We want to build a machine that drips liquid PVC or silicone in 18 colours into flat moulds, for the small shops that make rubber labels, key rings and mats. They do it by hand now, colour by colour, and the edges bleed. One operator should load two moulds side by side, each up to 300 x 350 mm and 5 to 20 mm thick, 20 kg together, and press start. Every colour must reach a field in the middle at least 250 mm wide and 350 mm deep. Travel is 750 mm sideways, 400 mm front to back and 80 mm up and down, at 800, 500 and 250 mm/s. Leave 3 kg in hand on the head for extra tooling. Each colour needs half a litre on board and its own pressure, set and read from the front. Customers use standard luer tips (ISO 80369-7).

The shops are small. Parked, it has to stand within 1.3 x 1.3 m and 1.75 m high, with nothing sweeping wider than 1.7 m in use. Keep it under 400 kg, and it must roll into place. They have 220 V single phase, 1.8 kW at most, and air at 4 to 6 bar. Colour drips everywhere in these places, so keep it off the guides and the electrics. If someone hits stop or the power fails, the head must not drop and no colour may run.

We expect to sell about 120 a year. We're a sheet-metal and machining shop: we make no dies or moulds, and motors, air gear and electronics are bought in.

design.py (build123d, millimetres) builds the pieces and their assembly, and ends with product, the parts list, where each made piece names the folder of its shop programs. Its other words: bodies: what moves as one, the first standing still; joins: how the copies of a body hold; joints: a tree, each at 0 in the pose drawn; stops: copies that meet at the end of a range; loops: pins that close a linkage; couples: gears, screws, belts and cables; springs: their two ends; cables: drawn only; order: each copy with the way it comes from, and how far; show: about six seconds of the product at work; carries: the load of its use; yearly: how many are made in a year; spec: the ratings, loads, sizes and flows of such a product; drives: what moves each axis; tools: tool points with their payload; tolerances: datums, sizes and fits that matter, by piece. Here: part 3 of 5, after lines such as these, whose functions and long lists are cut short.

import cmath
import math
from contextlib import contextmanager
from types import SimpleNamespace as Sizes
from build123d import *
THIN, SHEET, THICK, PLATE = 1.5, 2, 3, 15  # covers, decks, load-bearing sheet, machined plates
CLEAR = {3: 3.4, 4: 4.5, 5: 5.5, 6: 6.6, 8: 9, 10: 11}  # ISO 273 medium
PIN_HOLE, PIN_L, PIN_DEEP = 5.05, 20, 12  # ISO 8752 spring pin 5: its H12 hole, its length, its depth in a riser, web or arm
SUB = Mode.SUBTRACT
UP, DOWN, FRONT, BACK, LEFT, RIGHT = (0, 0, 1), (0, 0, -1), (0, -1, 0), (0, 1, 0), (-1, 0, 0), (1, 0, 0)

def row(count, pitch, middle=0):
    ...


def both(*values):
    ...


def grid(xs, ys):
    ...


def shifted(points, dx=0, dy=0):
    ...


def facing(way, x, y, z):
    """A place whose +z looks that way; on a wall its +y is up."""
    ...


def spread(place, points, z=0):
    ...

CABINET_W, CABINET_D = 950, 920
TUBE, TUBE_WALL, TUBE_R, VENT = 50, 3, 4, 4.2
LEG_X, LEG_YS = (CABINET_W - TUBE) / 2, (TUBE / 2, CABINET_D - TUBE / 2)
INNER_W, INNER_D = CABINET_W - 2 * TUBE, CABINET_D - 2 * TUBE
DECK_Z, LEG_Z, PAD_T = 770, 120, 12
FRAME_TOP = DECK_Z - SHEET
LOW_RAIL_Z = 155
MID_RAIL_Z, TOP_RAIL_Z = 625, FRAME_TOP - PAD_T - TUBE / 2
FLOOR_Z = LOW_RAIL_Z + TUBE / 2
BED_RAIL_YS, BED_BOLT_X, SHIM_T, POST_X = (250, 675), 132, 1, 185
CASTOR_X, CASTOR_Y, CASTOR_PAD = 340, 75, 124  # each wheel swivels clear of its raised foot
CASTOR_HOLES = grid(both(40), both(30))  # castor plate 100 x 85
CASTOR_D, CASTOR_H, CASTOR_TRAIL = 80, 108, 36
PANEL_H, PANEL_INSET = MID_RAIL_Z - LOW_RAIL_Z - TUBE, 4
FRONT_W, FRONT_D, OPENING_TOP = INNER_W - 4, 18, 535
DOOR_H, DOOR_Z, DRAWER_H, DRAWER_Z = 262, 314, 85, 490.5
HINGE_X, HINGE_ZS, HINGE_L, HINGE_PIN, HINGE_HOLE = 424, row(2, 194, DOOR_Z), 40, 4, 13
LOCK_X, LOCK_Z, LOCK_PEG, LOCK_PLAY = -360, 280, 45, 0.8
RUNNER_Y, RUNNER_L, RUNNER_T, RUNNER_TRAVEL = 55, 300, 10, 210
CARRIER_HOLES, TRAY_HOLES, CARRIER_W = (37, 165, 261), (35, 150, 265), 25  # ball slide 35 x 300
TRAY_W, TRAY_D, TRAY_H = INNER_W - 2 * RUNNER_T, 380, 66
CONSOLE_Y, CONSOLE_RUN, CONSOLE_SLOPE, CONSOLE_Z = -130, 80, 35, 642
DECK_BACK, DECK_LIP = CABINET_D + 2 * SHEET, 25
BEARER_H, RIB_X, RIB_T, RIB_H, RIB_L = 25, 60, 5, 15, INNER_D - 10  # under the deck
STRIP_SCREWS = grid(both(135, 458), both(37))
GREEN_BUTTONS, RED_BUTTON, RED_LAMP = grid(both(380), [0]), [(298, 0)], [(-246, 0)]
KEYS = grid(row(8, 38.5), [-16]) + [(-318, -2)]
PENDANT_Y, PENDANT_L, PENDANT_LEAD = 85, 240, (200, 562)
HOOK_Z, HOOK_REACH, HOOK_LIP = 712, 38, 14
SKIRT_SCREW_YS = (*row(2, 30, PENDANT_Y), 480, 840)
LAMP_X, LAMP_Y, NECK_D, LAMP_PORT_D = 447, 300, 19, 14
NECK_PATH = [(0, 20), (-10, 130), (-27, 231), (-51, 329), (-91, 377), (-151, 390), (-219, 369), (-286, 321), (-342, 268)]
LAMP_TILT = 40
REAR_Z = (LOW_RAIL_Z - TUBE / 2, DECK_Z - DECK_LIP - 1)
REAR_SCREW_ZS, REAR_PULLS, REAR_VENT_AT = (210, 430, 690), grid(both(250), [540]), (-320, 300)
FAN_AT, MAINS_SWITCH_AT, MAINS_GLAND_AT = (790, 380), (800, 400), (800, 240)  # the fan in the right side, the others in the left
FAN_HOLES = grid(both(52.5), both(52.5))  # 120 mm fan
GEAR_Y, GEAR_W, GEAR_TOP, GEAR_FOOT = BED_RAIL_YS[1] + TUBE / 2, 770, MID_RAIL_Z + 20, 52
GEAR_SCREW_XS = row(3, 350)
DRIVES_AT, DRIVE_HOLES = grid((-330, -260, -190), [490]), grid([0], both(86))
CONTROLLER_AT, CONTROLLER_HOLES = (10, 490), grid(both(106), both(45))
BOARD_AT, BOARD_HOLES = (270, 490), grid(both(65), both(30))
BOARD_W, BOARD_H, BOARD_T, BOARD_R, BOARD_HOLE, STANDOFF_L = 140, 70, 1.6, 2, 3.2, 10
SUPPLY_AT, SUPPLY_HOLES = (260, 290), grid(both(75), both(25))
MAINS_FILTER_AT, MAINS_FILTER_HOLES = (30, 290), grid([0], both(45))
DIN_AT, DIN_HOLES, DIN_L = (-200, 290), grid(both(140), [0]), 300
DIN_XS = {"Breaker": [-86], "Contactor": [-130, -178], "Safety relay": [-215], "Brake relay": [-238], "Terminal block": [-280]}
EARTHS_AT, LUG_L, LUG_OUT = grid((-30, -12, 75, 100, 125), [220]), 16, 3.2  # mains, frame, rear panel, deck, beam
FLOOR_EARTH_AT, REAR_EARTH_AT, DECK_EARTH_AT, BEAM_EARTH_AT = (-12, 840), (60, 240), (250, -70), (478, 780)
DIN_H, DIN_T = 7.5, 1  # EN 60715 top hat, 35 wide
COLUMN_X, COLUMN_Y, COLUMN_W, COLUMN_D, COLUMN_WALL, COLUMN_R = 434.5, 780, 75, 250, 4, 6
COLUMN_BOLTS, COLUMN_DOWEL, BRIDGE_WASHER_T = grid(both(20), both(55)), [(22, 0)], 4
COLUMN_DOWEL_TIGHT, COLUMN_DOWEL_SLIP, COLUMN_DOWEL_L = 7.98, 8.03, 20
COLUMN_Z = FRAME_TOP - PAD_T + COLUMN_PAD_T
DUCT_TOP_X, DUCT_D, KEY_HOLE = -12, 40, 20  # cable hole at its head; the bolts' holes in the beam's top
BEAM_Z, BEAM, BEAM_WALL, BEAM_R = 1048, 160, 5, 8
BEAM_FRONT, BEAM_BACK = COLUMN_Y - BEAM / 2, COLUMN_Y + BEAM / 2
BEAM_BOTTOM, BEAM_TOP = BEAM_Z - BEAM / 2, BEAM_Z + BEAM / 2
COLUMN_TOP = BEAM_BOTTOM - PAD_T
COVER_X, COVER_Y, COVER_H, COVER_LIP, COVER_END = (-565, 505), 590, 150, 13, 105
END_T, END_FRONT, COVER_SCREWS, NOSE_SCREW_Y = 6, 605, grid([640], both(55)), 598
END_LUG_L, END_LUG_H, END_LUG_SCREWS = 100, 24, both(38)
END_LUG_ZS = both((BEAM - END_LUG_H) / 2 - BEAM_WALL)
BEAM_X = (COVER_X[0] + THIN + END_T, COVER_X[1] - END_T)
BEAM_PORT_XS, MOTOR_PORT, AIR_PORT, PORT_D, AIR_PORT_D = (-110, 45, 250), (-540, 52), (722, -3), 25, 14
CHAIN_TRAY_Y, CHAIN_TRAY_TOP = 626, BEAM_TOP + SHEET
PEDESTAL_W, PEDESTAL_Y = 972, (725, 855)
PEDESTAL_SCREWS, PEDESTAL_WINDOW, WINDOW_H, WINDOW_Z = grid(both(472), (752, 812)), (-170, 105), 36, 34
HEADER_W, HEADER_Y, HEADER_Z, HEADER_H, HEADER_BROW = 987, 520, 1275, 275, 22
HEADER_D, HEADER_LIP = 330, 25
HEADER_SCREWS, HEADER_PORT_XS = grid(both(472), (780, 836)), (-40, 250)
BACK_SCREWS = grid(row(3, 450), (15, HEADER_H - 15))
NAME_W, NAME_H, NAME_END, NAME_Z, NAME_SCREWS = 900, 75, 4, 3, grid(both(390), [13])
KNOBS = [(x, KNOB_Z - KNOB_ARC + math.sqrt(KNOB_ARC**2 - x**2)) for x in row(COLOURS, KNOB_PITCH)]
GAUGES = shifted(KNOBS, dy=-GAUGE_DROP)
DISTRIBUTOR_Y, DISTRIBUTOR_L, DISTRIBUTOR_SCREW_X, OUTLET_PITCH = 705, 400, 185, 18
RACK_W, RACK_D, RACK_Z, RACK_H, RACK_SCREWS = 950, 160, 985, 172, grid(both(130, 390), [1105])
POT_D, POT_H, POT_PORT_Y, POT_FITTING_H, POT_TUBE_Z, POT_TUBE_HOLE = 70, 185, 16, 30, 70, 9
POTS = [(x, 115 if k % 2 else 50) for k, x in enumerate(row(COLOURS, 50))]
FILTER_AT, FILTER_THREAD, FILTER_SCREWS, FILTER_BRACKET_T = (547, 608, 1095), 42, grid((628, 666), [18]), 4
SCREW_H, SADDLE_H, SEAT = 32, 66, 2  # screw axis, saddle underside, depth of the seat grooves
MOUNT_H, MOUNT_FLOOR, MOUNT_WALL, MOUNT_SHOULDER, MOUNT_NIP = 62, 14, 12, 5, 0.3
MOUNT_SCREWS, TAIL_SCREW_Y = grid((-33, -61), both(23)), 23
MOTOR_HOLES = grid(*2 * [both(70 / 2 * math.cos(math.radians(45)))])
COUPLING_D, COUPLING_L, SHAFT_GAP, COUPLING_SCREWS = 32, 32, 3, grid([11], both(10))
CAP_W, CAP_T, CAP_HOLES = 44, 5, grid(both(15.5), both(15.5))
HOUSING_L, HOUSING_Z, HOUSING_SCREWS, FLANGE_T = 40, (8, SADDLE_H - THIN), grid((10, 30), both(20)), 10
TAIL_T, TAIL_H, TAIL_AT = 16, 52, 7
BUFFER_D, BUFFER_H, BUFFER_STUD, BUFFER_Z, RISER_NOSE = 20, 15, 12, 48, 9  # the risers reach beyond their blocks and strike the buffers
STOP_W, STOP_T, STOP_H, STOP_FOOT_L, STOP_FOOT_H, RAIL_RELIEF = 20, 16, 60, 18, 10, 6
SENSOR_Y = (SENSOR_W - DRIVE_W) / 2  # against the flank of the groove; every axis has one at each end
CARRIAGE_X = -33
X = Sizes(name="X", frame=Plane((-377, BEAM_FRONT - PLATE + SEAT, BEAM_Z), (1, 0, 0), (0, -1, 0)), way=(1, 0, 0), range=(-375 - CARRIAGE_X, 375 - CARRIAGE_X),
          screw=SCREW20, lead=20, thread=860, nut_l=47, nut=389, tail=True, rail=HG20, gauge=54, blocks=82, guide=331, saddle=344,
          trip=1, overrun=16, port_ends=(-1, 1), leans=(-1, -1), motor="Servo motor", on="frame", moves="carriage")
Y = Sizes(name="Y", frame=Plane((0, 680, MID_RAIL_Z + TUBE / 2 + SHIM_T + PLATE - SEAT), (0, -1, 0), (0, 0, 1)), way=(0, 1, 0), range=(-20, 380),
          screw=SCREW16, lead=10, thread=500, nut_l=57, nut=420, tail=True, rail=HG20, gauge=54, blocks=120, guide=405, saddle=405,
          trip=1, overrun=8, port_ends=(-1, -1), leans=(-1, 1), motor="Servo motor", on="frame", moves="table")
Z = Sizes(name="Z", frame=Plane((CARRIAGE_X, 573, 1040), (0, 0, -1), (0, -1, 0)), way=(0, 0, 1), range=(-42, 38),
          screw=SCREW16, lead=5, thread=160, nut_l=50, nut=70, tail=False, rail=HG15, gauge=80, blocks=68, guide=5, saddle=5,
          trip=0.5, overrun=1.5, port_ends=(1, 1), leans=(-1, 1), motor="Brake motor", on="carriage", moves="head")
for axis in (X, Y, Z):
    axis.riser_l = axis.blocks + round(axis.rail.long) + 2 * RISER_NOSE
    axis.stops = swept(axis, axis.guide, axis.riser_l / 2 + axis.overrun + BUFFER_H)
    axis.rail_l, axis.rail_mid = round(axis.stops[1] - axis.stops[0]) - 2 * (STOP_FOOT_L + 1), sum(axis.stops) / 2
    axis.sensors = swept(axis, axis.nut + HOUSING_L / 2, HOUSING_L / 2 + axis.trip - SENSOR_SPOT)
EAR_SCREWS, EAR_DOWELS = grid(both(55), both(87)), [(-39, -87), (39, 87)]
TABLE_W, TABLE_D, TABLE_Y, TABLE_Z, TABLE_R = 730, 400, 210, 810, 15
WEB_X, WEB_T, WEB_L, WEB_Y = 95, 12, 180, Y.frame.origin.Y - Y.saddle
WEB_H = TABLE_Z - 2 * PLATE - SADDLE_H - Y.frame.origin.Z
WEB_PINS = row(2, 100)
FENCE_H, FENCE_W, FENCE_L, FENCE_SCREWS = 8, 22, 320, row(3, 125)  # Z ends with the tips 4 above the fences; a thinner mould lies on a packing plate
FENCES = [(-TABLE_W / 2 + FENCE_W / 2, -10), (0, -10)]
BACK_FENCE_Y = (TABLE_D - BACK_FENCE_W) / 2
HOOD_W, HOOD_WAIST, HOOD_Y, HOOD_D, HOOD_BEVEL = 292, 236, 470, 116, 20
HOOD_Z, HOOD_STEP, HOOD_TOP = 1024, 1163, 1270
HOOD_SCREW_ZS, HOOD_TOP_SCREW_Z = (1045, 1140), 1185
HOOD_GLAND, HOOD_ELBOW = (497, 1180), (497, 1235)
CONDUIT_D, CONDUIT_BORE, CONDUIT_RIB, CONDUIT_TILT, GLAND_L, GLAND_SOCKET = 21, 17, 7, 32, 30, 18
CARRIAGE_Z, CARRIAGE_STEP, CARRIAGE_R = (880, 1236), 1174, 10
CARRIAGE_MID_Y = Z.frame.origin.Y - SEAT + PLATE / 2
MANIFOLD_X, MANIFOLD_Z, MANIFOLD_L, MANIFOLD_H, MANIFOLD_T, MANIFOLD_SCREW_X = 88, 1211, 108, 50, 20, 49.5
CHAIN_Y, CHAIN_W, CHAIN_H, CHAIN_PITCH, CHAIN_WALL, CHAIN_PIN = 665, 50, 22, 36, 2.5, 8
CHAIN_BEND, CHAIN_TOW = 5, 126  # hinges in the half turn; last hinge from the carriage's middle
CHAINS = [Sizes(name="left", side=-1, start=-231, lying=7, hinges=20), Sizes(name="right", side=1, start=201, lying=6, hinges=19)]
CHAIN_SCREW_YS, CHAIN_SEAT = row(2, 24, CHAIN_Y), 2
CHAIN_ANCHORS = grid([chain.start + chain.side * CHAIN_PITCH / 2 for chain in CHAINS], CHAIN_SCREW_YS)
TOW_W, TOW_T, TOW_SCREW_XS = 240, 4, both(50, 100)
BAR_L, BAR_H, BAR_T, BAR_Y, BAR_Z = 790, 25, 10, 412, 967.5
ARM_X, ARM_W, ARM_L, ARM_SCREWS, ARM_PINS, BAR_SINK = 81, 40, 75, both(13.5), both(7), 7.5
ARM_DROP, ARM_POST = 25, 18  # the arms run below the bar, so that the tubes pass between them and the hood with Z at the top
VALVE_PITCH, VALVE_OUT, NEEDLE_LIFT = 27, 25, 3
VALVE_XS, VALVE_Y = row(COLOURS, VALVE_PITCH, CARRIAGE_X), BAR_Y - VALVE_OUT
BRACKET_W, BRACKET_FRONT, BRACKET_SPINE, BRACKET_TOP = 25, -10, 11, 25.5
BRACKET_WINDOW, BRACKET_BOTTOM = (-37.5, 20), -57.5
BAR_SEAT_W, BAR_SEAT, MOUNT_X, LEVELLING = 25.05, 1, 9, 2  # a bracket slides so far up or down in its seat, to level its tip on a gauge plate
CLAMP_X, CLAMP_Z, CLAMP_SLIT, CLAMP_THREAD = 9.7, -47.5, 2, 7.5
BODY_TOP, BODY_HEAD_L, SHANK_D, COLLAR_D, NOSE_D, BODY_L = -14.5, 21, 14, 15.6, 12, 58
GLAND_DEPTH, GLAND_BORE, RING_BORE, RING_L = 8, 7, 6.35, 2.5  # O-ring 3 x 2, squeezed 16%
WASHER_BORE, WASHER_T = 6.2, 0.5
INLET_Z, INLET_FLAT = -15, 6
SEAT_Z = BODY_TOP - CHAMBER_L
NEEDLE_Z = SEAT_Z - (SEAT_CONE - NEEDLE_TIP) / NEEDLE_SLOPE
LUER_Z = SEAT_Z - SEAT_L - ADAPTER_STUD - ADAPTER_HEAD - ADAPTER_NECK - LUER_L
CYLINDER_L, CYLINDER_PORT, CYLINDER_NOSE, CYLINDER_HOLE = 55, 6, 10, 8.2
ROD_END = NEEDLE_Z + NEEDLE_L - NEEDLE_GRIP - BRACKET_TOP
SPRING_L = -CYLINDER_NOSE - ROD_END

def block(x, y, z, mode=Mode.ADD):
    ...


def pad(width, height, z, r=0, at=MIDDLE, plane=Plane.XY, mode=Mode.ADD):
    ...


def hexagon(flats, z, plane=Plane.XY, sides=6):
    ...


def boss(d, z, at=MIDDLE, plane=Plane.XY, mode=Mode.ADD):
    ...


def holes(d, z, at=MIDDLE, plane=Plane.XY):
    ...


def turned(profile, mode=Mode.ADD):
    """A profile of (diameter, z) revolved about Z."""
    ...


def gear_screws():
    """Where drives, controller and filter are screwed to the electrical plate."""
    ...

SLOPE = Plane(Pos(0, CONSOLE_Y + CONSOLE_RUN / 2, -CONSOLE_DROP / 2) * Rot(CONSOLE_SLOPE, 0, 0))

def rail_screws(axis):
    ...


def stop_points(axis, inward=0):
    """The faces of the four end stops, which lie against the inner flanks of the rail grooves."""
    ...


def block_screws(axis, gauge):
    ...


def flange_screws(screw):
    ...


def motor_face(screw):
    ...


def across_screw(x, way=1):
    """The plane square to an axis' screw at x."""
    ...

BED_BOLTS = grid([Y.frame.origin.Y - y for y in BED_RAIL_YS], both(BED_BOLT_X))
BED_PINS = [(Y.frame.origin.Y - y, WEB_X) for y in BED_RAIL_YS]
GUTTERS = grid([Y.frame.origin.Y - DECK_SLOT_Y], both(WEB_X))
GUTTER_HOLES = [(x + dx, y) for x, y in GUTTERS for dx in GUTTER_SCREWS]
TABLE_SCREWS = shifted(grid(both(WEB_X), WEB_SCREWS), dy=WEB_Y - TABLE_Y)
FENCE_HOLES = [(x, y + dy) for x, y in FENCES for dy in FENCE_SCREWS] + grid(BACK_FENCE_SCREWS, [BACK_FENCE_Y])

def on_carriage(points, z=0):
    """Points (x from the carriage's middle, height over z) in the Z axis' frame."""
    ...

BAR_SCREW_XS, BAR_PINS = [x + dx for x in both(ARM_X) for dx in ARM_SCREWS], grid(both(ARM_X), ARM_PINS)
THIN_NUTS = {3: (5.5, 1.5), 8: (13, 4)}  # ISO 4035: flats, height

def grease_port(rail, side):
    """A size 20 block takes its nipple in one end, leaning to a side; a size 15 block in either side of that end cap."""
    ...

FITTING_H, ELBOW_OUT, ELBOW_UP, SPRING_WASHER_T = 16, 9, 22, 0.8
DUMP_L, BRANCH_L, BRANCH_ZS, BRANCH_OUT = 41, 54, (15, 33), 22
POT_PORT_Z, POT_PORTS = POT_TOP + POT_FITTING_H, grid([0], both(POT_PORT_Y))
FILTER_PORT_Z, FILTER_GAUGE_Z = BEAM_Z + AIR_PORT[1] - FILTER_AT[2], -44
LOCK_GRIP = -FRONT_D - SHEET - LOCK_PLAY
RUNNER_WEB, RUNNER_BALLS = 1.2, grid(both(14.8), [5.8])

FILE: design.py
# ---------------------------------------------------------------- bought: electrics
BUTTON_DEEP, SIGNAL_DEEP, KEY_DEEP = 52, 40, 18  # behind the strip


def make_button_body():
    with BuildPart() as body:
        turned([(0, -20), (22, -20), (22, 0), (29.5, 0), (29.5, 8), (27, 11), (0, 11)])
        block(15, 15, (-BUTTON_DEEP, -20))  # contact block
    return body.part


def make_button_cap():
    with BuildPart() as cap:
        boss(25, (11, 19))
        fillet(cap.edges().sort_by(Axis.Z)[-1], 2.5)
    return cap.part


def make_signal_lamp():
    with BuildPart() as lamp:
        turned([(0, -SIGNAL_DEEP), (22, -SIGNAL_DEEP), (22, 0), (28, 0), (27, 5), (0, 5)])
    return lamp.part


def make_signal_lens():
    with BuildPart() as lens:
        boss(17, (5, 12))
        fillet(lens.edges().sort_by(Axis.Z)[-1], 5)
    return lens.part


def make_key_button():
    with BuildPart() as key:
        turned([(0, -KEY_DEEP), (12, -KEY_DEEP), (12, 0), (14, 0), (13, 1.5), (9, 1.5), (9, 4), (0, 4)])
    return key.part


def make_main_switch():
    with BuildPart() as switch:
        pad(48, 48, (0, 6), 4)
        boss(22, (-50, 0))
        boss(32, (6, 12))
        pad(9, 38, (12, 28), 3)
    return switch.part


def make_cable_gland():
    with BuildPart() as gland:
        turned([(0, -9), (20, -9), (20, 0), (23, 0), (23, 20), (15, 27), (0, 27)])
        hexagon(25, (0, 6))
        holes(9, (-9, 27))
    return gland.part


def make_mains_plug():
    with BuildPart() as plug:
        pad(45, 36, (0, 24), 6)
        for y, z in ((-8, 6), (8, 6), (0, 17)):
            block((22, 41), (y - 3, y + 3), (z, z + 1.5))
    return plug.part


def make_fan():
    with BuildPart() as fan:
        pad(120, 120, (0, 25), 6)
        holes(115, (0, 25))
        holes(4.3, (0, 25), FAN_HOLES)
        boss(42, (0, 23))
        block(118, 4, (0, 3))
        block(4, 118, (0, 3))
        with Locations(*[Rot(0, 0, k * 360 / 7) * Pos(36, 0, 14) * Rot(35, 0, 0) for k in range(7)]):
            Box(38, 24, 1.2)
    return fan.part


DRIVE_DEEP, CONTROLLER_DEEP, DIN_DEEP = 150, 40, 75


def make_servo_drive():
    with BuildPart() as drive:
        block(48, 184, (0, SHEET))
        block(48, 156, (0, DRIVE_DEEP))
        for z in row(6, 12, 45):
            block((14, 24), 156, (z - 4, z + 4), SUB)  # heat sink
        pad(14, 26, (DRIVE_DEEP, DRIVE_DEEP + 8), at=grid([0], row(4, 36)))  # mains, motor, command and encoder plugs
        holes(CLEAR[4], (0, SHEET), DRIVE_HOLES)
    return drive.part


def make_motion_controller():
    with BuildPart() as controller:
        block(226, 120, (0, SHEET))
        block(196, 120, (0, CONTROLLER_DEEP))
        pad(38, 12, (CONTROLLER_DEEP, CONTROLLER_DEEP + 8), at=grid(row(4, 46), both(48)))
        holes(CLEAR[4], (0, SHEET), CONTROLLER_HOLES)
    return controller.part


def make_power_supply():
    with BuildPart() as supply:
        block(215, 115, (0, 30))
        block((90, 108), 115, (18, 30), SUB)  # terminals
        pad(4, 80, (29, 30), at=grid(row(12, 14, -10), [0]), mode=SUB)
        holes(4, (0, 5), SUPPLY_HOLES)
    return supply.part


def make_mains_filter():
    with BuildPart() as can:
        pad(30, 102, (0, SHEET), 5)
        pad(50, 72, (0, 32), 4)
        holes(CLEAR[4], (0, SHEET), MAINS_FILTER_HOLES)
    return can.part


def make_din_rail():
    with BuildPart() as rail:
        block(DIN_L, 27, (0, DIN_H))
        block(DIN_L, 35, (DIN_H - DIN_T, DIN_H))
        block(DIN_L, 27 - 2 * DIN_T, (DIN_T, DIN_H), SUB)
        holes(CLEAR[4], (0, DIN_T), DIN_HOLES)
    return rail.part


def din_module(width, height, shoulder):
    with BuildPart() as module:
        block(width, height, (2.5, shoulder))
        block(width, 45, (shoulder, DIN_DEEP + 10))
        block(width, 35, (DIN_H - DIN_T, DIN_H), SUB)
        block(width, 33.6, (0, DIN_H), SUB)
    return module.part


def make_breaker():
    return din_module(36, 82, DIN_DEEP - 15)


def make_contactor():
    return din_module(45, 78, DIN_DEEP - 15)


def make_safety_relay():
    return din_module(22.5, 99, DIN_DEEP - 15)


def make_brake_relay():
    return din_module(16, 78, DIN_DEEP - 15)


def make_terminal_block():
    return din_module(62, 80, DIN_DEEP - 15)


# ---------------------------------------------------------------- where each copy sits, in order of assembly
OVER = Rot(180, 0, 0)
PLACES, BODIES, JOINS, JOINTS, LOOPS, COUPLES, STOPS, SPRINGS = {}, {"frame": []}, [], [], [], [], [], []
BENCHES = [[]]


def name_copies(piece, places, body):
    known = PLACES.setdefault(piece, [])
    names = [f"{piece}-{len(known) + k + 1}" for k in range(len(places))]
    known += places
    BODIES.setdefault(body, []).extend(names)
    return names


def step(names, way, travel):
    BENCHES[-1].append({"put": list(names), "from": [round(v, 6) for v in way], "travel": travel})


def fit(piece, places, way=None, travel=120, body="frame"):
    """One step: copies of a piece come to their places, along their own +z unless a way is given."""
    places = places if isinstance(places, list) else [places]
    names = name_copies(piece, places, body)
    step(names, way or places[0].z_axis.direction, travel)
    return names


def with_it(piece, places, body="frame"):
    """Another part of the bought unit in the last step."""
    names = name_copies(piece, places if isinstance(places, list) else [places], body)
    BENCHES[-1][-1]["put"] += names
    return names


def screws(kind, d, length, places, body="frame", locked=False):
    """Thread lock goes on screws with little preload that turn, shake or clamp plastic."""
    return fit(f"{kind} screw M{d}x{length}" + ", thread lock" * locked, places, travel=length + (10 if kind == "Cap" else 3), body=body)


def by_way_of(*moves):
    """The last step takes several straight moves, given from its place outward."""
    BENCHES[-1][-1] = {"put": BENCHES[-1][-1]["put"], "path": [list(move) for move in moves]}


def join(how, these, those):
    JOINS.extend([a, b, how] for a in these for b in those)


@contextmanager
def bench(name, way, travel):
    """Built aside, then brought in as one."""
    BENCHES.append([])
    yield
    steps = BENCHES.pop()
    BENCHES[-1].append({"group": name, "steps": steps})
    step(["@" + name], way, travel)


def joint(name, kind, on, moves, at, axis, **more):
    JOINTS.append({"name": name, "type": kind, "on": on, "moves": moves, "at": list(at), "axis": list(axis), **more})


def panel_nuts(thread, places, panel, body="frame"):
    fit(f"Panel nut M{thread}", [place * Pos(0, 0, -panel) * OVER for place in places], travel=55, body=body)


def clinch_nuts(thread, places, sheet, body="frame"):
    join("press", fit(f"Clinch nut M{thread}", places, travel=20, body=body), sheet)


def rivet_nuts(thread, places, tube):
    join("crimp", fit(f"Rivet nut M{thread}", places, travel=20), tube)


def spring_pins(faces, spacer, body):
    """They are driven into a riser, web or arm and stand out of its face."""
    join("press", fit("Spring pin", [face * Pos(0, 0, PIN_L - PIN_DEEP) for face in faces], travel=PIN_L, body=body), spacer)


def earth_screws(places):
    """Each lug has a screw of its own, on a spot that is masked from the paint."""
    for piece, out in (("Lock washer", 0), ("Earth lug", 0), ("Earth screw M4x6", 1.3)):
        fit(piece, [place * Pos(0, 0, out) for place in places])


def earth_bolt(inside, wall, length):
    fit(f"Earth screw M4x{length}", inside * Pos(0, 0, -wall) * OVER)
    for piece, out in (("Lock washer", 0), ("Earth lug", 0), ("Nut M4", 1.3)):
        fit(piece, inside * Pos(0, 0, out), travel=25)


def skirt_places(side, out=0):
    return [facing((side, 0, 0), side * (CABINET_W / 2 + out), y, TOP_RAIL_Z) for y in SKIRT_SCREW_YS]


def runner_place(side):
    return Plane((side * INNER_W / 2, RUNNER_Y, DRAWER_Z), FRONT, (-side, 0, 0)).location


def runner_holes(side, distances, out=0):
    return spread(runner_place(side), [(-x, 0) for x in distances], out)


def hinge_holes(side, out=0):
    return [hole for place in HINGES for hole in spread(place, grid([side * HINGE_HOLE], both(HINGE_HOLE)), out)]


HINGES = [facing(FRONT, HINGE_X, 0, z) for z in HINGE_ZS]


def build_frame():
    """MIG-welded from the left side across to the right."""
    middle, sides = CABINET_D / 2, []

    def side_frame(side, front_leg, panel):
        x = side * LEG_X
        legs = fit(front_leg, Pos(x, LEG_YS[0], LEG_Z)) + fit("Rear leg", Pos(x, LEG_YS[1], LEG_Z))
        rails = fit("Side rail", [Pos(x, middle, z) for z in (LOW_RAIL_Z, MID_RAIL_Z)], LEFT)
        top = fit("Top rail", Pos(x, middle, TOP_RAIL_Z))
        carrier = fit("Runner carrier", Pos(side * (INNER_W + CARRIER_W) / 2, middle, DRAWER_Z), LEFT)
        join("weld", rails + top + carrier, legs)
        join("weld", fit(panel, Pos(side * (CABINET_W / 2 - PANEL_INSET - THIN / 2), middle, FLOOR_Z + PANEL_H / 2), (side, 0, 0)), legs + rails)
        join("weld", fit("Column pad", column_place(side, FRAME_TOP - PAD_T)), top)
        for leg, y in zip(legs, LEG_YS):
            join("weld", fit("Foot plate", Pos(x, y, LEG_Z), DOWN), [leg])
        sides.append((legs, rails, top, carrier))

    side_frame(-1, "Leg", "Pendant panel")
    join("weld", fit("Door strike", Pos(-INNER_W / 2, FRONT_D, LOCK_Z), RIGHT), ["Leg-1"])
    low, mid = (fit("Cross rail", [Pos(0, y, z) for y in LEG_YS], RIGHT) for z in (LOW_RAIL_Z, MID_RAIL_Z))
    bearers = fit("Deck bearer", [Pos(0, y, FRAME_TOP - BEARER_H / 2) for y in LEG_YS], RIGHT)
    bed_rails = fit("Bed rail", [Pos(0, y, MID_RAIL_Z) for y in BED_RAIL_YS], RIGHT)
    with bench("floor", RIGHT, 120):
        floor = fit("Floor panel", Pos(0, middle, FLOOR_Z))
        clinch_nuts(5, [facing(DOWN, x, GEAR_Y + GEAR_FOOT - 10, FLOOR_Z) for x in GEAR_SCREW_XS], floor)
        clinch_nuts(4, [facing(DOWN, *FLOOR_EARTH_AT, FLOOR_Z)], floor)
    with bench("right side", RIGHT, 100):
        side_frame(1, "Hinge leg", "Side panel")
    for side, (legs, rails, _, _) in zip(both(1), sides):
        join("weld", bed_rails, rails[1:])
        for k, y in enumerate((CASTOR_Y, CABINET_D - CASTOR_Y)):
            join("weld", [low[k], mid[k], bearers[k]], [legs[k]])
            join("weld", fit("Castor pad", Pos(side * CASTOR_X, y, LOW_RAIL_Z - TUBE / 2 - PAD_T), DOWN), [low[k]])
    for rail, y in zip(bed_rails, BED_RAIL_YS):
        join("weld", fit("Crush sleeve", [Pos(x, y, MID_RAIL_Z + TUBE / 2 - TUBE_WALL) for x in both(BED_BOLT_X)], DOWN), [rail])
        join("weld", fit("Deck post", [Pos(x, y, MID_RAIL_Z + TUBE / 2) for x in both(POST_X)]), [rail])
    join("weld", fit("Apron", Pos(0, 0, OPENING_TOP), FRONT), ["Leg-1", "Hinge leg-1", mid[0]])
    join("weld", floor, low + [rails[0] for _, rails, _, _ in sides])

    for side, (legs, _, top, carrier) in zip(both(1), sides):
        rivet_nuts(5, skirt_places(side), top)
        rivet_nuts(5, [facing(BACK, side * LEG_X, CABINET_D, z) for z in REAR_SCREW_ZS], legs[1:])
        rivet_nuts(4, runner_holes(side, CARRIER_HOLES), carrier)
    rivet_nuts(5, [facing(BACK, x, GEAR_Y, MID_RAIL_Z) for x in GEAR_SCREW_XS], bed_rails[1:])
    rivet_nuts(4, hinge_holes(1), ["Hinge leg-1"])
    for side in both(1):
        fit("Lead grommet", facing((0, 0, side), LEG_X, LAMP_Y, TOP_RAIL_Z + side * TUBE / 2), travel=15)

    feet = grid(both(LEG_X), LEG_YS)
    fit("Nut M16", [facing(DOWN, x, y, LEG_Z - PAD_T) for x, y in feet])
    fit("Levelling foot", spread(Pos(), feet), DOWN)
    castors = [Pos(x, y, LOW_RAIL_Z - TUBE / 2 - PAD_T) * Rot(0, 0, 180 * (x < 0)) for x, y in grid(both(CASTOR_X), (CASTOR_Y, CABINET_D - CASTOR_Y))]
    fit("Castor fork", castors, DOWN)
    with_it("Castor wheel", [place * facing(RIGHT, 0, -CASTOR_TRAIL, CASTOR_D / 2 - CASTOR_H) for place in castors])
    screws("Cap", 8, 12, [hole for place in castors for hole in spread(place * OVER, CASTOR_HOLES, 3)])


def column_place(side, z):
    return Pos(side * COLUMN_X, COLUMN_Y, z) * Rot(0, 0, 90 - 90 * side)


def on_plate(x, z, out=0):
    return facing(BACK, x, GEAR_Y + SHEET + out, z)


def build_electrics():
    with bench("electrics", BACK, 20):
        plate = fit("Electrical plate", Pos(0, GEAR_Y, FLOOR_Z + THIN))
        posts = shifted(BOARD_HOLES, *BOARD_AT)
        join("press", fit("Standoff", [on_plate(*at, -SHEET) for at in posts], FRONT), plate)
        clinch_nuts(4, [facing(FRONT, x, GEAR_Y, z) for x, z in gear_screws() + shifted(DIN_HOLES, *DIN_AT) + EARTHS_AT], plate)
        fit("Valve board", on_plate(*BOARD_AT, STANDOFF_L - SHEET))
        screws("Button", 3, 10, [on_plate(*at, STANDOFF_L - SHEET + BOARD_T) for at in posts])
        fit("Servo drive", [on_plate(*at) for at in DRIVES_AT])
        for piece, at in (("Motion controller", CONTROLLER_AT), ("Mains filter", MAINS_FILTER_AT), ("DIN rail", DIN_AT), ("Power supply", SUPPLY_AT)):
            fit(piece, on_plate(*at))
        screws("Button", 4, 6, [on_plate(*at, SHEET) for at in gear_screws()])
        screws("Button", 4, 6, [facing(FRONT, x, GEAR_Y, z) for x, z in shifted(SUPPLY_HOLES, *SUPPLY_AT)])
        screws("Button", 4, 6, [on_plate(*at, DIN_T) for at in shifted(DIN_HOLES, *DIN_AT)])
        earth_screws([on_plate(*at) for at in EARTHS_AT])
        for piece, xs in DIN_XS.items():
            join("snap", fit(piece, [on_plate(x, DIN_AT[1]) for x in xs]), ["DIN rail-1"])
    by_way_of((0, 5, 0), (0, 0, 620))
    screws("Button", 5, 12, [on_plate(x, MID_RAIL_Z) for x in GEAR_SCREW_XS])
    screws("Button", 5, 6, [Pos(x, GEAR_Y + GEAR_FOOT - 10, FLOOR_Z + THIN + SHEET) for x in GEAR_SCREW_XS])
    earth_screws([Pos(*FLOOR_EARTH_AT, FLOOR_Z + THIN) * Rot(0, 0, 180)])


def build_bed():
    """Its shims are peeled until the table runs level with the beam."""
    base = Y.frame.location
    fit("Bed shim", spread(base, BED_BOLTS, SEAT - PLATE - SHIM_T))
    fit("Bed", base)
    screws("Cap", 10, 80, spread(base, BED_BOLTS, SEAT))
    fit("Nut M10", [bolt * OVER for bolt in spread(base, BED_BOLTS, SEAT - PLATE - SHIM_T - TUBE - TUBE_WALL)])
    by_way_of((0, 0, -200), (0, -750, 0))


def pin_bed():
    """With both axes running, the bed is tapped square to the beam, bolted tight and pinned."""
    base = Y.frame.location
    join("press", fit("Spring pin", spread(base, BED_PINS, SEAT), travel=30), ["Bed-1"])
    fit("Gutter", [place * Rot(90, 0, 0) for place in spread(base, GUTTERS, SEAT)], BACK, 800)
    screws("Button", 4, 10, spread(base, GUTTER_HOLES, SEAT + THIN), locked=True)
    by_way_of((0, 0, 40), (0, 800, 0))

def build_drive(axis):
    """Mount, bearings, screw, nut housing, coupling and motor of one axis."""
    s, base, turning = axis.screw, axis.frame.location, f"{axis.name} screw"
    toward_motor = -axis.frame.x_dir

    def at(x, way=1):
        return base * across_screw(x, way).location

    fit(f"Motor mount {s.d}", base, body=axis.on)
    fit(f"Fixed bearing outer {s.d}", at(0), body=axis.on)
    with_it(f"Fixed bearing inner {s.d}", at(0), turning)
    fit(f"Bearing cap {s.d}", at(0), body=axis.on)
    screws("Cap", 4, 12, spread(at(CAP_T), CAP_HOLES), axis.on)
    with bench(f"{axis.name} spindle", axis.frame.x_dir, 120):
        spindle = fit(f"{axis.name} ball screw", at(0), body=turning)
        nut = with_it(f"{axis.name} ball nut", at(axis.nut), axis.moves)
        fit(f"Nut housing {s.d}", base * Pos(axis.nut, 0, 0), axis.frame.x_dir, axis.thread - axis.nut + 30, axis.moves)
        screws("Cap", 5, 20, spread(at(axis.nut - FLANGE_T, -1), flange_screws(s)), axis.moves)
    fit(f"Bearing spacer {s.d}", at(-s.pair_l, -1), body=turning)
    fit(f"Lock nut {s.d}", at(s.lock_l - s.journal_l - 1, -1), body=turning)
    if axis.tail:
        fit(f"Tail support {s.d}", base * Pos(axis.thread + TAIL_AT, 0, 0), axis.frame.x_dir, body=axis.on)
        fit(f"Tail bearing outer {s.d}", at(axis.thread), body=axis.on)
        with_it(f"Tail bearing inner {s.d}", at(axis.thread), turning)
        join("snap", fit(f"Circlip {s.d}", at(axis.thread + s.tail_b), body=turning), spindle)
    hub = at(-s.journal_l - s.end_l - SHAFT_GAP / 2)
    coupling = fit(f"Coupling {s.d}", hub, toward_motor, body=turning)
    case = fit(axis.motor, at(motor_face(s)), toward_motor, body=axis.on)
    rotor = with_it(f"{axis.motor} rotor", at(motor_face(s)), turning)
    screws("Cap", 5, 16, spread(at(motor_face(s) - 8, -1), MOTOR_HOLES), axis.on)
    screws("Cap", 3, 12, [hub * facing(BACK, x, 5, z) for x, z in COUPLING_SCREWS], turning, locked=True)
    join("clamp", coupling, spindle + rotor)
    joint(turning, "hinge", axis.on, turning, at(-s.pair_l / 2).position, axis.way)
    COUPLES.append({"follows": turning, "drive": axis.name, "ratio": -360 / axis.lead, "between": spindle + nut, "unit": True})
    axis.driven_by = case + rotor


def build_axis(axis, saddle):
    """Rails, sensors, drive and saddle on a base plate that is in place."""
    base, rail, normal = axis.frame.location, axis.rail, axis.frame.z_dir
    top = base * Pos(axis.saddle, 0, SADDLE_H)
    joint(axis.name, "slide", axis.on, axis.moves, (base * Pos(axis.saddle, axis.gauge, rail.high / 2)).position, axis.way, range=list(axis.range))
    fit(f"{axis.name} rail", spread(base, grid([axis.rail_mid], both(axis.gauge))), body=axis.on)
    screws("Cap", rail.screw, 20, spread(base, shifted(grid(rail_screws(axis), both(axis.gauge)), axis.rail_mid), rail.high - rail.sink), axis.on)
    nipples = []
    for x, end in zip(row(2, -axis.blocks, axis.guide), axis.port_ends[::-1]):
        run = x - axis.rail_mid + (axis.rail_l + rail.long) / 2 + 2
        blocks = [place * Rot(0, 0, 90 - 90 * end) for place in spread(base, grid([x], both(axis.gauge)))]
        fit(f"{axis.name} block", blocks, body=axis.moves)
        by_way_of(axis.frame.x_dir * -run, normal * 120)
        nipples += [place * grease_port(rail, lean * end).location for place, lean in zip(blocks, axis.leans)]
    for place in nipples:
        fit(f"Grease nipple M{rail.nipple}", place, travel=10, body=axis.moves)
    for x, y in stop_points(axis):
        stop = base * Pos(x, y, 0) * Rot(0, 0, 180 * (x > axis.rail_mid))
        fit("End stop", stop, body=axis.on)
        screws("Cap", 8, 20, [stop * Pos(STOP_FOOT_L / 2, 0, STOP_FOOT_H)], axis.on)
        fit("Buffer", stop * facing(RIGHT, 0, 0, BUFFER_Z), travel=BUFFER_STUD + 3, body=axis.on)
    fit("Limit sensor", spread(base, grid(axis.sensors, [SENSOR_Y])), body=axis.on)
    screws("Button", 3, 10, spread(base, grid(axis.sensors, [SENSOR_Y]), 4), axis.on, locked=True)
    with bench(f"{axis.name} drive", normal, 150):
        build_drive(axis)
    screws("Cap", 6, 25, spread(base, MOUNT_SCREWS, MOUNT_FLOOR), axis.on)
    if axis.tail:
        screws("Cap", 5, 50, spread(base, grid([axis.thread + TAIL_AT], both(TAIL_SCREW_Y)), TAIL_H - 10), axis.on)
    with bench(f"{axis.name} saddle", normal, 120):
        for y in both(axis.gauge):
            spacer = fit(f"{axis.name} riser", base * Pos(axis.guide, y, rail.top), body=axis.moves)
            spring_pins(spread(base, grid(row(2, axis.blocks, axis.guide), [y]), SADDLE_H), spacer, axis.moves)
        fit(saddle, top, body=axis.moves)
    screws("Cap", rail.screw, 50, spread(top, shifted(block_screws(axis, both(axis.gauge)), axis.guide - axis.saddle), PLATE - rail.seat), axis.moves)
    fit("Nut shim", base * Pos(axis.nut, 0, HOUSING_Z[1]), axis.frame.x_dir, 100, axis.moves)
    screws("Cap", 6, 20, spread(top, shifted(HOUSING_SCREWS, axis.nut - axis.saddle), PLATE - 6.5), axis.moves)


STRIP = Pos(0, 0, DECK_Z) * SLOPE.location


def build_deck():
    """It slides in under the bridge. The skirts are tacked on with the deck on its own frame, over shims for the paint."""
    with bench("deck", UP, 30):
        deck = fit("Deck", Pos(0, 0, DECK_Z))
        clinch_nuts(4, [hole * OVER for hole in spread(STRIP, STRIP_SCREWS, -SHEET)], deck)
        floor = fit("Console floor", Pos(0, 0, CONSOLE_Z + SHEET), BACK)
        join("weld", floor + fit("Deck rib", [Pos(x, CABINET_D / 2, FRAME_TOP) for x in both(RIB_X)], DOWN), deck)
        for side in both(1):
            join("weld", fit("Skirt", Pos(side * (CABINET_W + SHEET) / 2, 0, DECK_Z), (side, 0, 0)), deck + floor)
        lamp = Pos(LAMP_X, LAMP_Y, DECK_Z)
        head = lamp * Pos(NECK_PATH[-1][0], 0, NECK_PATH[-1][1]) * Rot(0, 180 + LAMP_TILT, 0)
        fit("Lamp neck", lamp)
        with_it("Lamp head", head)
        with_it("Lamp grip", head)
        panel_nuts(12, [lamp], SHEET)
        earth_bolt(Pos(*DECK_EARTH_AT, CONSOLE_Z + SHEET + THIN), THIN, 8)
    by_way_of((0, 0, 30), (0, -DECK_BACK - 20, 0))
    fit("Pendant hook", Pos(-CABINET_W / 2 - SHEET, PENDANT_Y, HOOK_Z), LEFT)
    screws("Button", 5, 16, skirt_places(-1, SHEET + THICK)[:2])
    screws("Button", 5, 12, skirt_places(-1, SHEET)[2:])
    screws("Button", 5, 12, skirt_places(1, SHEET))
    with bench("console", SLOPE.z_dir, 80):
        fit("Control strip", STRIP)
        for body, cap, points in (("Start button", "Start button cap", GREEN_BUTTONS), ("Stop button", "Stop button cap", RED_BUTTON), ("Signal lamp", "Signal lens", RED_LAMP)):
            fit(body, spread(STRIP, points, THIN))
            with_it(cap, spread(STRIP, points, THIN))
            panel_nuts(22, spread(STRIP, points, THIN), THIN)
        fit("Key button", spread(STRIP, KEYS, THIN))
        panel_nuts(12, spread(STRIP, KEYS, THIN), THIN)
    screws("Button", 4, 6, spread(STRIP, STRIP_SCREWS, THIN))


def build_table():
    top = Pos(0, TABLE_Y, TABLE_Z)
    for side, name in ((-1, "left web"), (1, "right web")):
        place = Pos(side * WEB_X, WEB_Y, TABLE_Z - PLATE - WEB_H) * Rot(0, 0, 90)
        with bench(name, UP, 70):
            web = fit("Table web", place, body="table")
            spring_pins(spread(place * OVER, grid(WEB_PINS, [0])), web, "table")
            spring_pins([place * Pos(0, 0, WEB_H)], web, "table")
    fit("Mould table", top, body="table")
    screws("Cap", 6, 70, spread(top, TABLE_SCREWS, -6.5), "table")
    fit("Side fence", [place * Rot(0, 0, 90) for place in spread(top, FENCES)], body="table")
    fit("Back fence", top * Pos(0, BACK_FENCE_Y, 0), body="table")
    screws("Cap", 5, 16, spread(top, FENCE_HOLES, FENCE_H - 5.5), "table")


def build_bridge():
    """Pads, feet, caps and rail seats are milled on their weldments; long bolts clamp each column between beam and frame."""
    def dowel(side, z, plate):
        join("press", fit("Column dowel", spread(column_place(side, z - COLUMN_DOWEL_L / 2), COLUMN_DOWEL)), plate)

    for n, (side, name) in enumerate(((-1, "left column"), (1, "right column")), 1):
        dowel(side, COLUMN_Z, [f"Column pad-{n}"])
        with bench(name, UP, 50):
            foot = fit("Column foot", Pos(side * COLUMN_X, COLUMN_Y, COLUMN_Z + PAD_T / 2) * Rot(0, 90 - 90 * side, 0))
            column = fit("Column", column_place(side, COLUMN_Z + PAD_T))
            cap = fit("Column cap", column_place(side, COLUMN_TOP - PAD_T))
            join("weld", column, foot + cap)
            dowel(side, COLUMN_TOP, cap)
    with bench("beam", UP, 50):
        beam = fit("Beam", Pos(0, COLUMN_Y, BEAM_Z))
        join("weld", fit("Rail plate", X.frame.location), beam)
        for side, end in zip(both(1), BEAM_X):
            join("weld", fit("Beam pad", column_place(side, COLUMN_TOP), DOWN), beam)
            join("weld", fit("End lug", [Pos(end - side * PAD_T / 2, COLUMN_Y, BEAM_Z + z) for z in END_LUG_ZS], (side, 0, 0)), beam)
        rivet_nuts(6, spread(Pos(), PEDESTAL_SCREWS, BEAM_TOP), beam)
        rivet_nuts(6, [facing(BACK, x, BEAM_BACK, z) for x, z in RACK_SCREWS], beam)
        earth_bolt(Pos(*BEAM_EARTH_AT, BEAM_BOTTOM + BEAM_WALL) * Rot(0, 0, 90), BEAM_WALL, 12)
    for side in both(1):
        floor = column_place(side, BEAM_BOTTOM + BEAM_WALL)
        for piece, points in (("Bridge washer", COLUMN_BOLTS), ("Duct grommet", [(DUCT_TOP_X, 0)])):
            fit(piece, spread(floor, points))
            by_way_of((0, 0, BEAM / 2), (side * 200, 0, 0))
        screws("Cap", 10, 220, spread(floor, COLUMN_BOLTS, BRIDGE_WASHER_T))  # a key reaches them through the hand holes
    fit("Beam grommet", facing(FRONT, MOTOR_PORT[0], BEAM_FRONT, BEAM_Z + MOTOR_PORT[1]))


def build_beam_covers():
    for side, end, piece in zip(both(1), BEAM_X, ("Left end plate", "Right end plate")):
        outside = facing((side, 0, 0), end + side * END_T, COLUMN_Y, BEAM_Z)
        fit(piece, Pos(end + side * END_T / 2, COLUMN_Y, BEAM_Z), (side, 0, 0))
        screws("Button", 6, 16, spread(outside, grid(END_LUG_SCREWS, END_LUG_ZS)))
        fit("Hand hole cap", outside)
    fit("Hose grommet", facing(RIGHT, COVER_X[1], AIR_PORT[0], BEAM_Z + AIR_PORT[1]))
    with bench("chain tray", UP, 60):
        tray = fit("Chain tray", Pos(0, COLUMN_Y, BEAM_TOP))
        clinch_nuts(4, [facing(DOWN, x, y, BEAM_TOP) for x, y in CHAIN_ANCHORS], tray)
    by_way_of((0, 0, 10), (0, 260, 0))
    fit("Beam cover", Pos(0, COVER_Y, BEAM_Z), LEFT, COVER_X[1] - COVER_X[0] + 20)
    screws("Button", 4, 6, [facing(LEFT, COVER_X[0], y, BEAM_Z + z) for y, z in COVER_SCREWS])
    for side in both(1):
        screws("Button", 3, 6, [facing((0, 0, side), COVER_X[1] - END_T / 2, NOSE_SCREW_Y, BEAM_Z + side * COVER_H / 2)])


def build_carriage():
    base = Z.frame.location
    fit("Carriage plate", base, body="carriage")
    join("press", fit("Dowel", spread(base, on_carriage(EAR_DOWELS, BEAM_Z), SEAT - PLATE - 11), body="carriage"), ["X saddle-1"])
    screws("Cap", 8, 20, spread(base, on_carriage(EAR_SCREWS, BEAM_Z), SEAT - 8.5), "carriage")
    build_axis(Z, "Z slide")
    manifolds = [manifold_place(side) for side in both(1)]
    fit("Solenoid manifold", manifolds, body="carriage")
    screws("Cap", 4, 30, [hole for place in manifolds for hole in spread(place, grid(both(MANIFOLD_SCREW_X), [0]), MANIFOLD_T)], "carriage")
    tow = Pos(CARRIAGE_X, CARRIAGE_MID_Y, CARRIAGE_Z[1])
    fit("Tow plate", tow, body="carriage")
    screws("Button", 4, 10, spread(tow, grid(TOW_SCREW_XS, [0]), TOW_T), "carriage", locked=True)
    bar = facing(FRONT, CARRIAGE_X, BAR_Y, BAR_Z)
    for side, name in ((-1, "left arm"), (1, "right arm")):
        root = bar * Pos(side * ARM_X, -ARM_DROP, -BAR_T / 2 - ARM_L)
        with bench(name, FRONT, 40):
            arm = fit("Bar arm", root, body="head")
            for end in (root * OVER, root * Pos(0, ARM_DROP, ARM_L)):
                spring_pins(spread(end, grid([0], ARM_PINS)), arm, "head")
        screws("Cap", 6, 90, spread(root, grid(ARM_SCREWS, [0]), ARM_L), "head")
    fit("Valve bar", bar, body="head")
    screws("Cap", 6, 20, spread(bar, grid(BAR_SCREW_XS, [0]), BAR_T / 2 - BAR_SINK), "head", locked=True)
    with bench("hood", FRONT, 120):
        fit("Hood", Pos(CARRIAGE_X, HOOD_Y, HOOD_STEP), body="carriage")
        for side in both(1):
            gland, elbow = (facing((side, 0, 0), CARRIAGE_X + side * HOOD_W / 2, *at) for at in (HOOD_GLAND, HOOD_ELBOW))
            fit("Conduit gland", gland, body="carriage")
            panel_nuts(20, [gland], THIN, "carriage")
            fit("Bulkhead elbow", elbow * Rot(0, 0, -90 * side), body="carriage")
            panel_nuts(12, [elbow], THIN, "carriage")
    for side in both(1):
        points = grid([HOOD_WAIST], HOOD_SCREW_ZS) + [(HOOD_W, HOOD_TOP_SCREW_Z)]
        screws("Button", 4, 10, [facing((side, 0, 0), CARRIAGE_X + side * width / 2, CARRIAGE_MID_Y, z) for width, z in points], "carriage", locked=True)
    for n, side in enumerate(both(1), 1):
        join("snap", fit("Conduit", conduit_place(side), (side, 0, 0), 40, "carriage"), [f"Conduit gland-{n}"])


def conduit_place(side):
    return Pos(CARRIAGE_X + side * (HOOD_W / 2 + GLAND_L), *HOOD_GLAND) * Rot(-90 - CONDUIT_TILT, 0, 0) * Rot(0, 90 - 90 * side, 0)


def manifold_place(side):
    return facing(FRONT, CARRIAGE_X + side * MANIFOLD_X, Z.frame.origin.Y - SEAT, MANIFOLD_Z)


def build_valves():
    for n, x in enumerate(VALVE_XS, 1):
        valve, needle = Pos(x, VALVE_Y, BAR_Z), f"needle {n}"
        top, head, luer = (valve * Pos(0, 0, z) for z in (BODY_TOP, BRACKET_TOP, LUER_Z))
        rod_end = head * Pos(0, 0, ROD_END)
        with bench(f"valve {n}", FRONT, 15):
            bracket = fit("Valve bracket", valve, body="head")
            fit("Valve cylinder", head, body="head")
            with_it("Cylinder rod", head, needle)
            fit("Thin nut M8x1", valve * Pos(0, 0, BRACKET_WINDOW[1]) * OVER, body="head")  # tightened with the side port held to the back
            by_way_of((0, 0, -30), (0, -30, 0))
            spring = fit("Valve spring", rod_end, DOWN, 30, "head")
            fit("Spring seat washer", rod_end * OVER, travel=20, body=needle)
            with bench(f"stem {n}", DOWN, 70):
                fit("Valve needle", valve * Pos(0, 0, NEEDLE_Z), body=needle)
                fit("Thin nut M3", rod_end * Pos(0, 0, -SPRING_WASHER_T - THIN_NUTS[3][1]), body=needle)
            with bench(f"body {n}", DOWN, 70):
                body = fit("Valve body", top, body="head")
                seat = fit("Valve seat", valve * Pos(0, 0, SEAT_Z), DOWN, body="head")
                fit("Luer adapter", luer, DOWN, body="head")
                fit("Seal washer", top * Pos(0, 0, -GLAND_DEPTH - RING_L - WASHER_T), body="head")
                fit("Stem seal", top * Pos(0, 0, -GLAND_DEPTH - RING_L / 2), body="head")
                fit("Valve gland", top, body="head")
            join("clamp", bracket, body)
            screws("Cap", 3, 16, [valve * facing(FRONT, CLAMP_X, BRACKET_FRONT, CLAMP_Z)], "head")
            fit("Air fitting", head * Pos(0, 0, CYLINDER_L), body="head")
            fit("Air fitting", head * facing(BACK, 0, 7.5, CYLINDER_PORT), body="head")
            fit("Colour elbow", top * facing(FRONT, 0, -INLET_FLAT, INLET_Z), body="head")
            fit("Dispensing tip", luer, DOWN, body="head")
            fit("Tip nut", luer, DOWN, body="head")
        slot = valve * facing(FRONT, MOUNT_X, BRACKET_SPINE, 0)
        fit("Bracket washer", slot, travel=30, body="head")
        screws("Cap", 3, 16, [slot * Pos(0, 0, WASHER_T)], "head", locked=True)
        joint(needle, "slide", "head", needle, head.position, UP, range=[0, NEEDLE_LIFT])
        STOPS.append({"joint": needle, "at": 0, "between": [f"Valve needle-{n}", *seat]})
        SPRINGS.append({"copy": spring[0], "from": [needle, list(rod_end.position)], "to": ["head", list((rod_end * Pos(0, 0, SPRING_L)).position)]})


def chain_angles(chain, travel=0):
    """The bend at each hinge with the carriage so far along: the half turn rolls, and the upper run dips to the tow plate."""
    goal = complex(chain.side * (CARRIAGE_X + travel - chain.start) + CHAIN_TOW, CARRIAGE_Z[1] + TOW_T - CHAIN_TRAY_TOP)
    first, dip = chain.lying + chain.side * travel / 2 / CHAIN_PITCH, 0
    knee = math.ceil(first + CHAIN_BEND)
    for _ in range(8):
        angles = [180 / CHAIN_BEND * max(0, min(k + 1, first + CHAIN_BEND) - max(k, first)) + dip * (k == knee) for k in range(chain.hinges)]
        miss = sum(cmath.rect(CHAIN_PITCH, math.radians(sum(angles[:k + 1]))) for k in range(chain.hinges)) - goal
        first -= miss.real / 2 / CHAIN_PITCH
        dip += math.degrees(miss.imag / ((chain.hinges - knee) * CHAIN_PITCH))
    return angles + [-dip]


def build_chains():
    for chain in CHAINS:
        place = Pos(chain.start, CHAIN_Y, CHAIN_TRAY_TOP + CHAIN_H / 2) * Rot(0, 0, 90 - 90 * chain.side) * OVER
        chain.links = []
        for k, angle in enumerate(chain_angles(chain)):
            place *= Rot(0, angle, 0)
            piece, body = {0: ("Chain fixed end", "frame"), chain.hinges: ("Chain moving end", "carriage")}.get(k, ("Chain link", f"{chain.name} link {k}"))
            if piece == "Chain link":
                joint(body, "hinge", chain.links[-1][0], body, place.position, place.y_axis.direction, range=[-angle, 180 / CHAIN_BEND - angle], limp=True)
            link = name_copies(piece, [place], body)
            BENCHES[-1].append({"put": link, "in_place": "opened"})  # each link snaps on to the one before
            if piece != "Chain link":
                x, _, z = (place * Pos(CHAIN_PITCH / 2, 0, 0)).position
                screws("Button", 4, 6, [Pos(x, y, z - CHAIN_H / 2 + CHAIN_SEAT) for y in CHAIN_SCREW_YS], body, locked=True)
                BENCHES[-1].append({"put": name_copies("Cable tie", [Pos(x - 10 * chain.side, CHAIN_Y, z)], body), "in_place": "tied"})
                join("tie", BENCHES[-1][-1]["put"], link)
            chain.links.append((body, place))
            place = place * Pos(CHAIN_PITCH, 0, 0)
        (last, _), (_, end) = chain.links[-2:]
        LOOPS.append({"between": [last, "carriage"], "at": list(end.position), "axis": list(BACK)})


HEADER = Pos(0, HEADER_Y, HEADER_Z)
HEADER_FRONT = HEADER * facing(FRONT, 0, 0, 0)
DISTRIBUTOR = Pos(0, DISTRIBUTOR_Y, HEADER_Z + THIN)


def build_header():
    with bench("pedestal", BACK, 200):
        pedestal = fit("Pedestal", Pos(0, COLUMN_Y, CHAIN_TRAY_TOP))
        clinch_nuts(6, [facing(DOWN, x, y, HEADER_Z - THICK) for x, y in HEADER_SCREWS], pedestal)
        for side in both(1):
            join("weld", fit("Pedestal end", Pos(side * (PEDESTAL_W + SHEET) / 2, sum(PEDESTAL_Y) / 2, (CHAIN_TRAY_TOP + HEADER_Z) / 2), (side, 0, 0)), pedestal)
        fit("Edge trim", facing(FRONT, sum(PEDESTAL_WINDOW) / 2, PEDESTAL_Y[0], CHAIN_TRAY_TOP + WINDOW_Z))
    screws("Button", 6, 20, spread(Pos(), PEDESTAL_SCREWS, CHAIN_TRAY_TOP + THICK))
    fit("Port grommet", [Pos(x, COLUMN_Y, CHAIN_TRAY_TOP + THICK) for x in BEAM_PORT_XS], travel=30)
    with bench("header", UP, 50):
        face, feet = fit("Header face", HEADER), grid(both(DISTRIBUTOR_SCREW_X), [0])
        clinch_nuts(4, spread(HEADER_FRONT, BACK_SCREWS[::2], THIN - HEADER_D), face)
        clinch_nuts(6, spread(DISTRIBUTOR * OVER, feet, THIN), face)
        clinch_nuts(3, [hole * OVER for hole in spread(HEADER_FRONT, NAME_SCREWS, -THIN)], face)
        with bench("roof", UP, 60):
            roof = fit("Header roof", HEADER * Pos(0, 0, HEADER_H))
            clinch_nuts(4, spread(HEADER_FRONT, BACK_SCREWS[1::2], THIN - HEADER_D), roof)
        join("weld", roof, face)
        for side in both(1):
            join("weld", fit("Header end", HEADER * Pos(side * (HEADER_W + THIN) / 2, HEADER_D / 2, HEADER_H / 2), (side, 0, 0)), face + roof)
        fit("Name plate", HEADER_FRONT)
        screws("Button", 3, 6, spread(HEADER_FRONT, NAME_SCREWS, THIN))
        for gauge in spread(HEADER_FRONT, GAUGES):
            case = fit("Gauge case", gauge)
            join("glue", with_it("Gauge dial", gauge), case)
            join("press", with_it("Gauge pointer", gauge), case)
        fit("Gauge ring", [place * OVER for place in spread(HEADER_FRONT, GAUGES, -THIN)])
        fit("Regulator", spread(HEADER_FRONT, KNOBS), BACK)
        fit("Regulator nut", spread(HEADER_FRONT, KNOBS))
        with bench("distributor", UP, 50):
            fit("Air distributor", DISTRIBUTOR)
            fit("Dump valve", DISTRIBUTOR * facing(RIGHT, DISTRIBUTOR_L / 2, 0, 15))
            fit("Branch fitting", DISTRIBUTOR * facing(RIGHT, DISTRIBUTOR_L / 2 + DUMP_L, 0, 15))
            fit("Pressure switch", DISTRIBUTOR * facing(LEFT, -DISTRIBUTOR_L / 2, 0, 15))
            fit("Safety valve", DISTRIBUTOR * facing(FRONT, 0, -15, 15))
        screws("Cap", 6, 35, spread(DISTRIBUTOR, feet, 30))
    screws("Button", 6, 10, spread(Pos(), HEADER_SCREWS, HEADER_Z + THIN))
    by_way_of((0, 0, 50), (0, 150, 0))
    fit("Header grommet", [Pos(x, COLUMN_Y, HEADER_Z + THIN) for x in HEADER_PORT_XS], travel=60)
    fit("Header back", HEADER * Pos(0, HEADER_D, 0), BACK)
    screws("Button", 4, 6, [place * OVER for place in spread(HEADER_FRONT, BACK_SCREWS, -HEADER_D - THIN)])
    fit("Tube grommet", [HEADER * facing(BACK, x, HEADER_D + THIN, POT_TUBE_Z) for x, _ in POTS])
    rack = Pos(0, BEAM_BACK, RACK_Z)
    fit("Pot rack", rack, BACK)
    screws("Button", 6, 16, [facing(BACK, x, BEAM_BACK + THICK, z) for x, z in RACK_SCREWS])
    join("rests", fit("Colour pot", spread(rack, POTS, THICK), travel=200), ["Pot rack-1"])
    for piece, port in zip(("Pot coupling", "Pot valve"), POT_PORTS):
        fit(piece, spread(rack, shifted(POTS, *port), THICK + POT_H), travel=30)


def build_filter():
    place = Pos(FILTER_AT)
    fit("Filter bracket", place, RIGHT)
    screws("Button", 5, 10, [facing(RIGHT, COVER_X[1] + FILTER_BRACKET_T, y, BEAM_Z + z) for y, z in FILTER_SCREWS])
    fit("Filter body", place, DOWN, 75)
    with_it("Filter knob", place)
    with_it("Filter bowl", place)
    fit("Filter nut", place * Pos(0, 0, FILTER_BRACKET_T))
    gauge = place * facing(RIGHT, 29, 0, FILTER_GAUGE_Z)
    case = fit("Filter gauge", gauge)
    join("glue", with_it("Filter dial", gauge * Pos(0, 0, 36)), case)
    join("press", with_it("Filter pointer", gauge * Pos(0, 0, 36)), case)
    fit("Filter elbow", place * facing(FRONT, 0, -33, FILTER_PORT_Z) * Rot(0, 0, 20))


def build_front():
    for side in both(1):
        fit("Runner channel", runner_place(side))
        screws("Button", 4, 10, runner_holes(side, CARRIER_HOLES, RUNNER_WEB))
    with bench("drawer", FRONT, 420):
        tray = fit("Drawer tray", Pos(0, THIN, DRAWER_Z - TRAY_H / 2), body="drawer")
        for side in both(1):
            clinch_nuts(4, runner_holes(side, TRAY_HOLES, RUNNER_T + THIN), tray, "drawer")
        front = fit("Drawer front", Pos(0, 0, DRAWER_Z), FRONT, body="drawer")
        join("weld", tray, front)
        join("snap", fit("Drawer pull", facing(FRONT, 0, 0, DRAWER_Z), body="drawer"), front)
        for side in both(1):
            fit("Runner bar", runner_place(side), (side, 0, 0), body="drawer")
            screws("Button", 4, 6, [hole * OVER for hole in runner_holes(side, TRAY_HOLES, RUNNER_T - RUNNER_WEB)], "drawer")
        packing = spread(Pos(0, 200, DRAWER_Z - TRAY_H / 2 + THIN), grid(both(165), [0]))  # behind the front's upper lip, so that they lift out
        join("rests", fit("Packing plate", packing, body="drawer"), tray)
    joint("drawer", "slide", "frame", "drawer", (RUNNER_T / 2 - INNER_W / 2, RUNNER_Y, DRAWER_Z), FRONT, range=[0, RUNNER_TRAVEL])  # the slides' own catches end it

    lock = facing(FRONT, LOCK_X, 0, LOCK_Z)
    with bench("door", FRONT, 60):
        door = fit("Door", Pos(0, 0, DOOR_Z), body="door")
        clinch_nuts(4, [hole * OVER for hole in hinge_holes(-1, -THIN)], door, "door")
        fit("Hinge door leaf", HINGES, body="door")
        with_it("Hinge frame leaf", HINGES)
        screws("Button", 4, 6, hinge_holes(-1, THIN), "door")
        fit("Lock body", lock, body="door")
        with_it("Lock plug", lock, "lock")
        panel_nuts(19, [lock], THIN, "door")
    screws("Button", 4, 10, hinge_holes(1, THIN))
    fit("Lock cam", lock, BACK, 20, "lock")
    screws("Button", 4, 6, [lock * Pos(0, 0, LOCK_GRIP - 2.5) * OVER], "lock", locked=True)
    joint("door", "hinge", "frame", "door", (HINGE_X, -HINGE_PIN, DOOR_Z), UP, range=[0, 180], after={"lock": 90})
    joint("lock", "hinge", "door", "lock", lock.position, BACK, range=[0, 90])
    STOPS.append({"joint": "door", "at": 0, "between": ["Door-1", "Door strike-1"]})


PENDANT = facing(LEFT, -CABINET_W / 2 - 28, PENDANT_Y, HOOK_Z)
PLUG_AT = (100, CABINET_D + 65, 0)


def on_rear(x, z, out=0):
    return facing(BACK, x, CABINET_D + THIN + out, z)


def on_side(side, y, z):
    return facing((side, 0, 0), side * (CABINET_W / 2 - PANEL_INSET), y, z)


def build_rear():
    """Switch, glands and fan sit in the welded sides, so that the rear panel lifts away on its slack earth bond alone."""
    for piece, at, thread in (("Cable gland", PENDANT_LEAD, 20), ("Cable gland", MAINS_GLAND_AT, 20), ("Main switch", MAINS_SWITCH_AT, 22)):
        fit(piece, on_side(-1, *at))
        panel_nuts(thread, [on_side(-1, *at)], THIN)
    fan = on_side(1, *FAN_AT) * Pos(0, 0, -THIN) * OVER
    fit("Fan", fan)
    by_way_of((-50, 0, 0), (0, 300, 0))
    screws("Cap", 4, 30, spread(on_side(1, *FAN_AT), FAN_HOLES), locked=True)
    fit("Nut M4", spread(fan, FAN_HOLES, 25), travel=40)
    with bench("rear panel", BACK, 80):
        panel = fit("Rear panel", Pos(0, CABINET_D, REAR_Z[0]))
        join("snap", fit("Drawer pull", [on_rear(*at) for at in REAR_PULLS]), panel)
        earth_bolt(on_rear(*REAR_EARTH_AT, -THIN) * Rot(0, 180, 0), THIN, 8)
    screws("Button", 5, 12, [on_rear(*at) for at in grid(both(LEG_X), REAR_SCREW_ZS)])
    fit("Pendant", PENDANT)
    by_way_of((0, 0, HOOK_LIP + 1), (-60, 0, 0))
    join("rests", ["Pendant-1"], ["Pendant hook-1"])
    fit("Mains plug", Pos(PLUG_AT), BACK)


build_frame()
build_electrics()
build_bed()
build_axis(Y, "Y saddle")
build_bridge()
build_axis(X, "X saddle")
build_carriage()
pin_bed()
build_beam_covers()
build_deck()
build_table()
build_valves()
build_chains()
build_header()
build_filter()
build_front()
build_rear()


# ---------------------------------------------------------------- cables and tubes
CABLES = []
BEND = 3.3  # bend radius in diameters
POWER, SIGNAL_LEAD, AIR, CLEAR_TUBE, EARTH = "black rubber", "grey plastic", "#2a6fa8 plastic", "#e6e2e4 plastic", "#8fb52a plastic"
MOTOR_LEAD, ENCODER_LEAD, BRAKE_LEAD, MULTICORE, SMALL_LEAD, PENDANT_CORD, TUBE_D, AIR_D, MAIN_D = 6, 5, 4, 5, 3, 7, 4, 6, 8
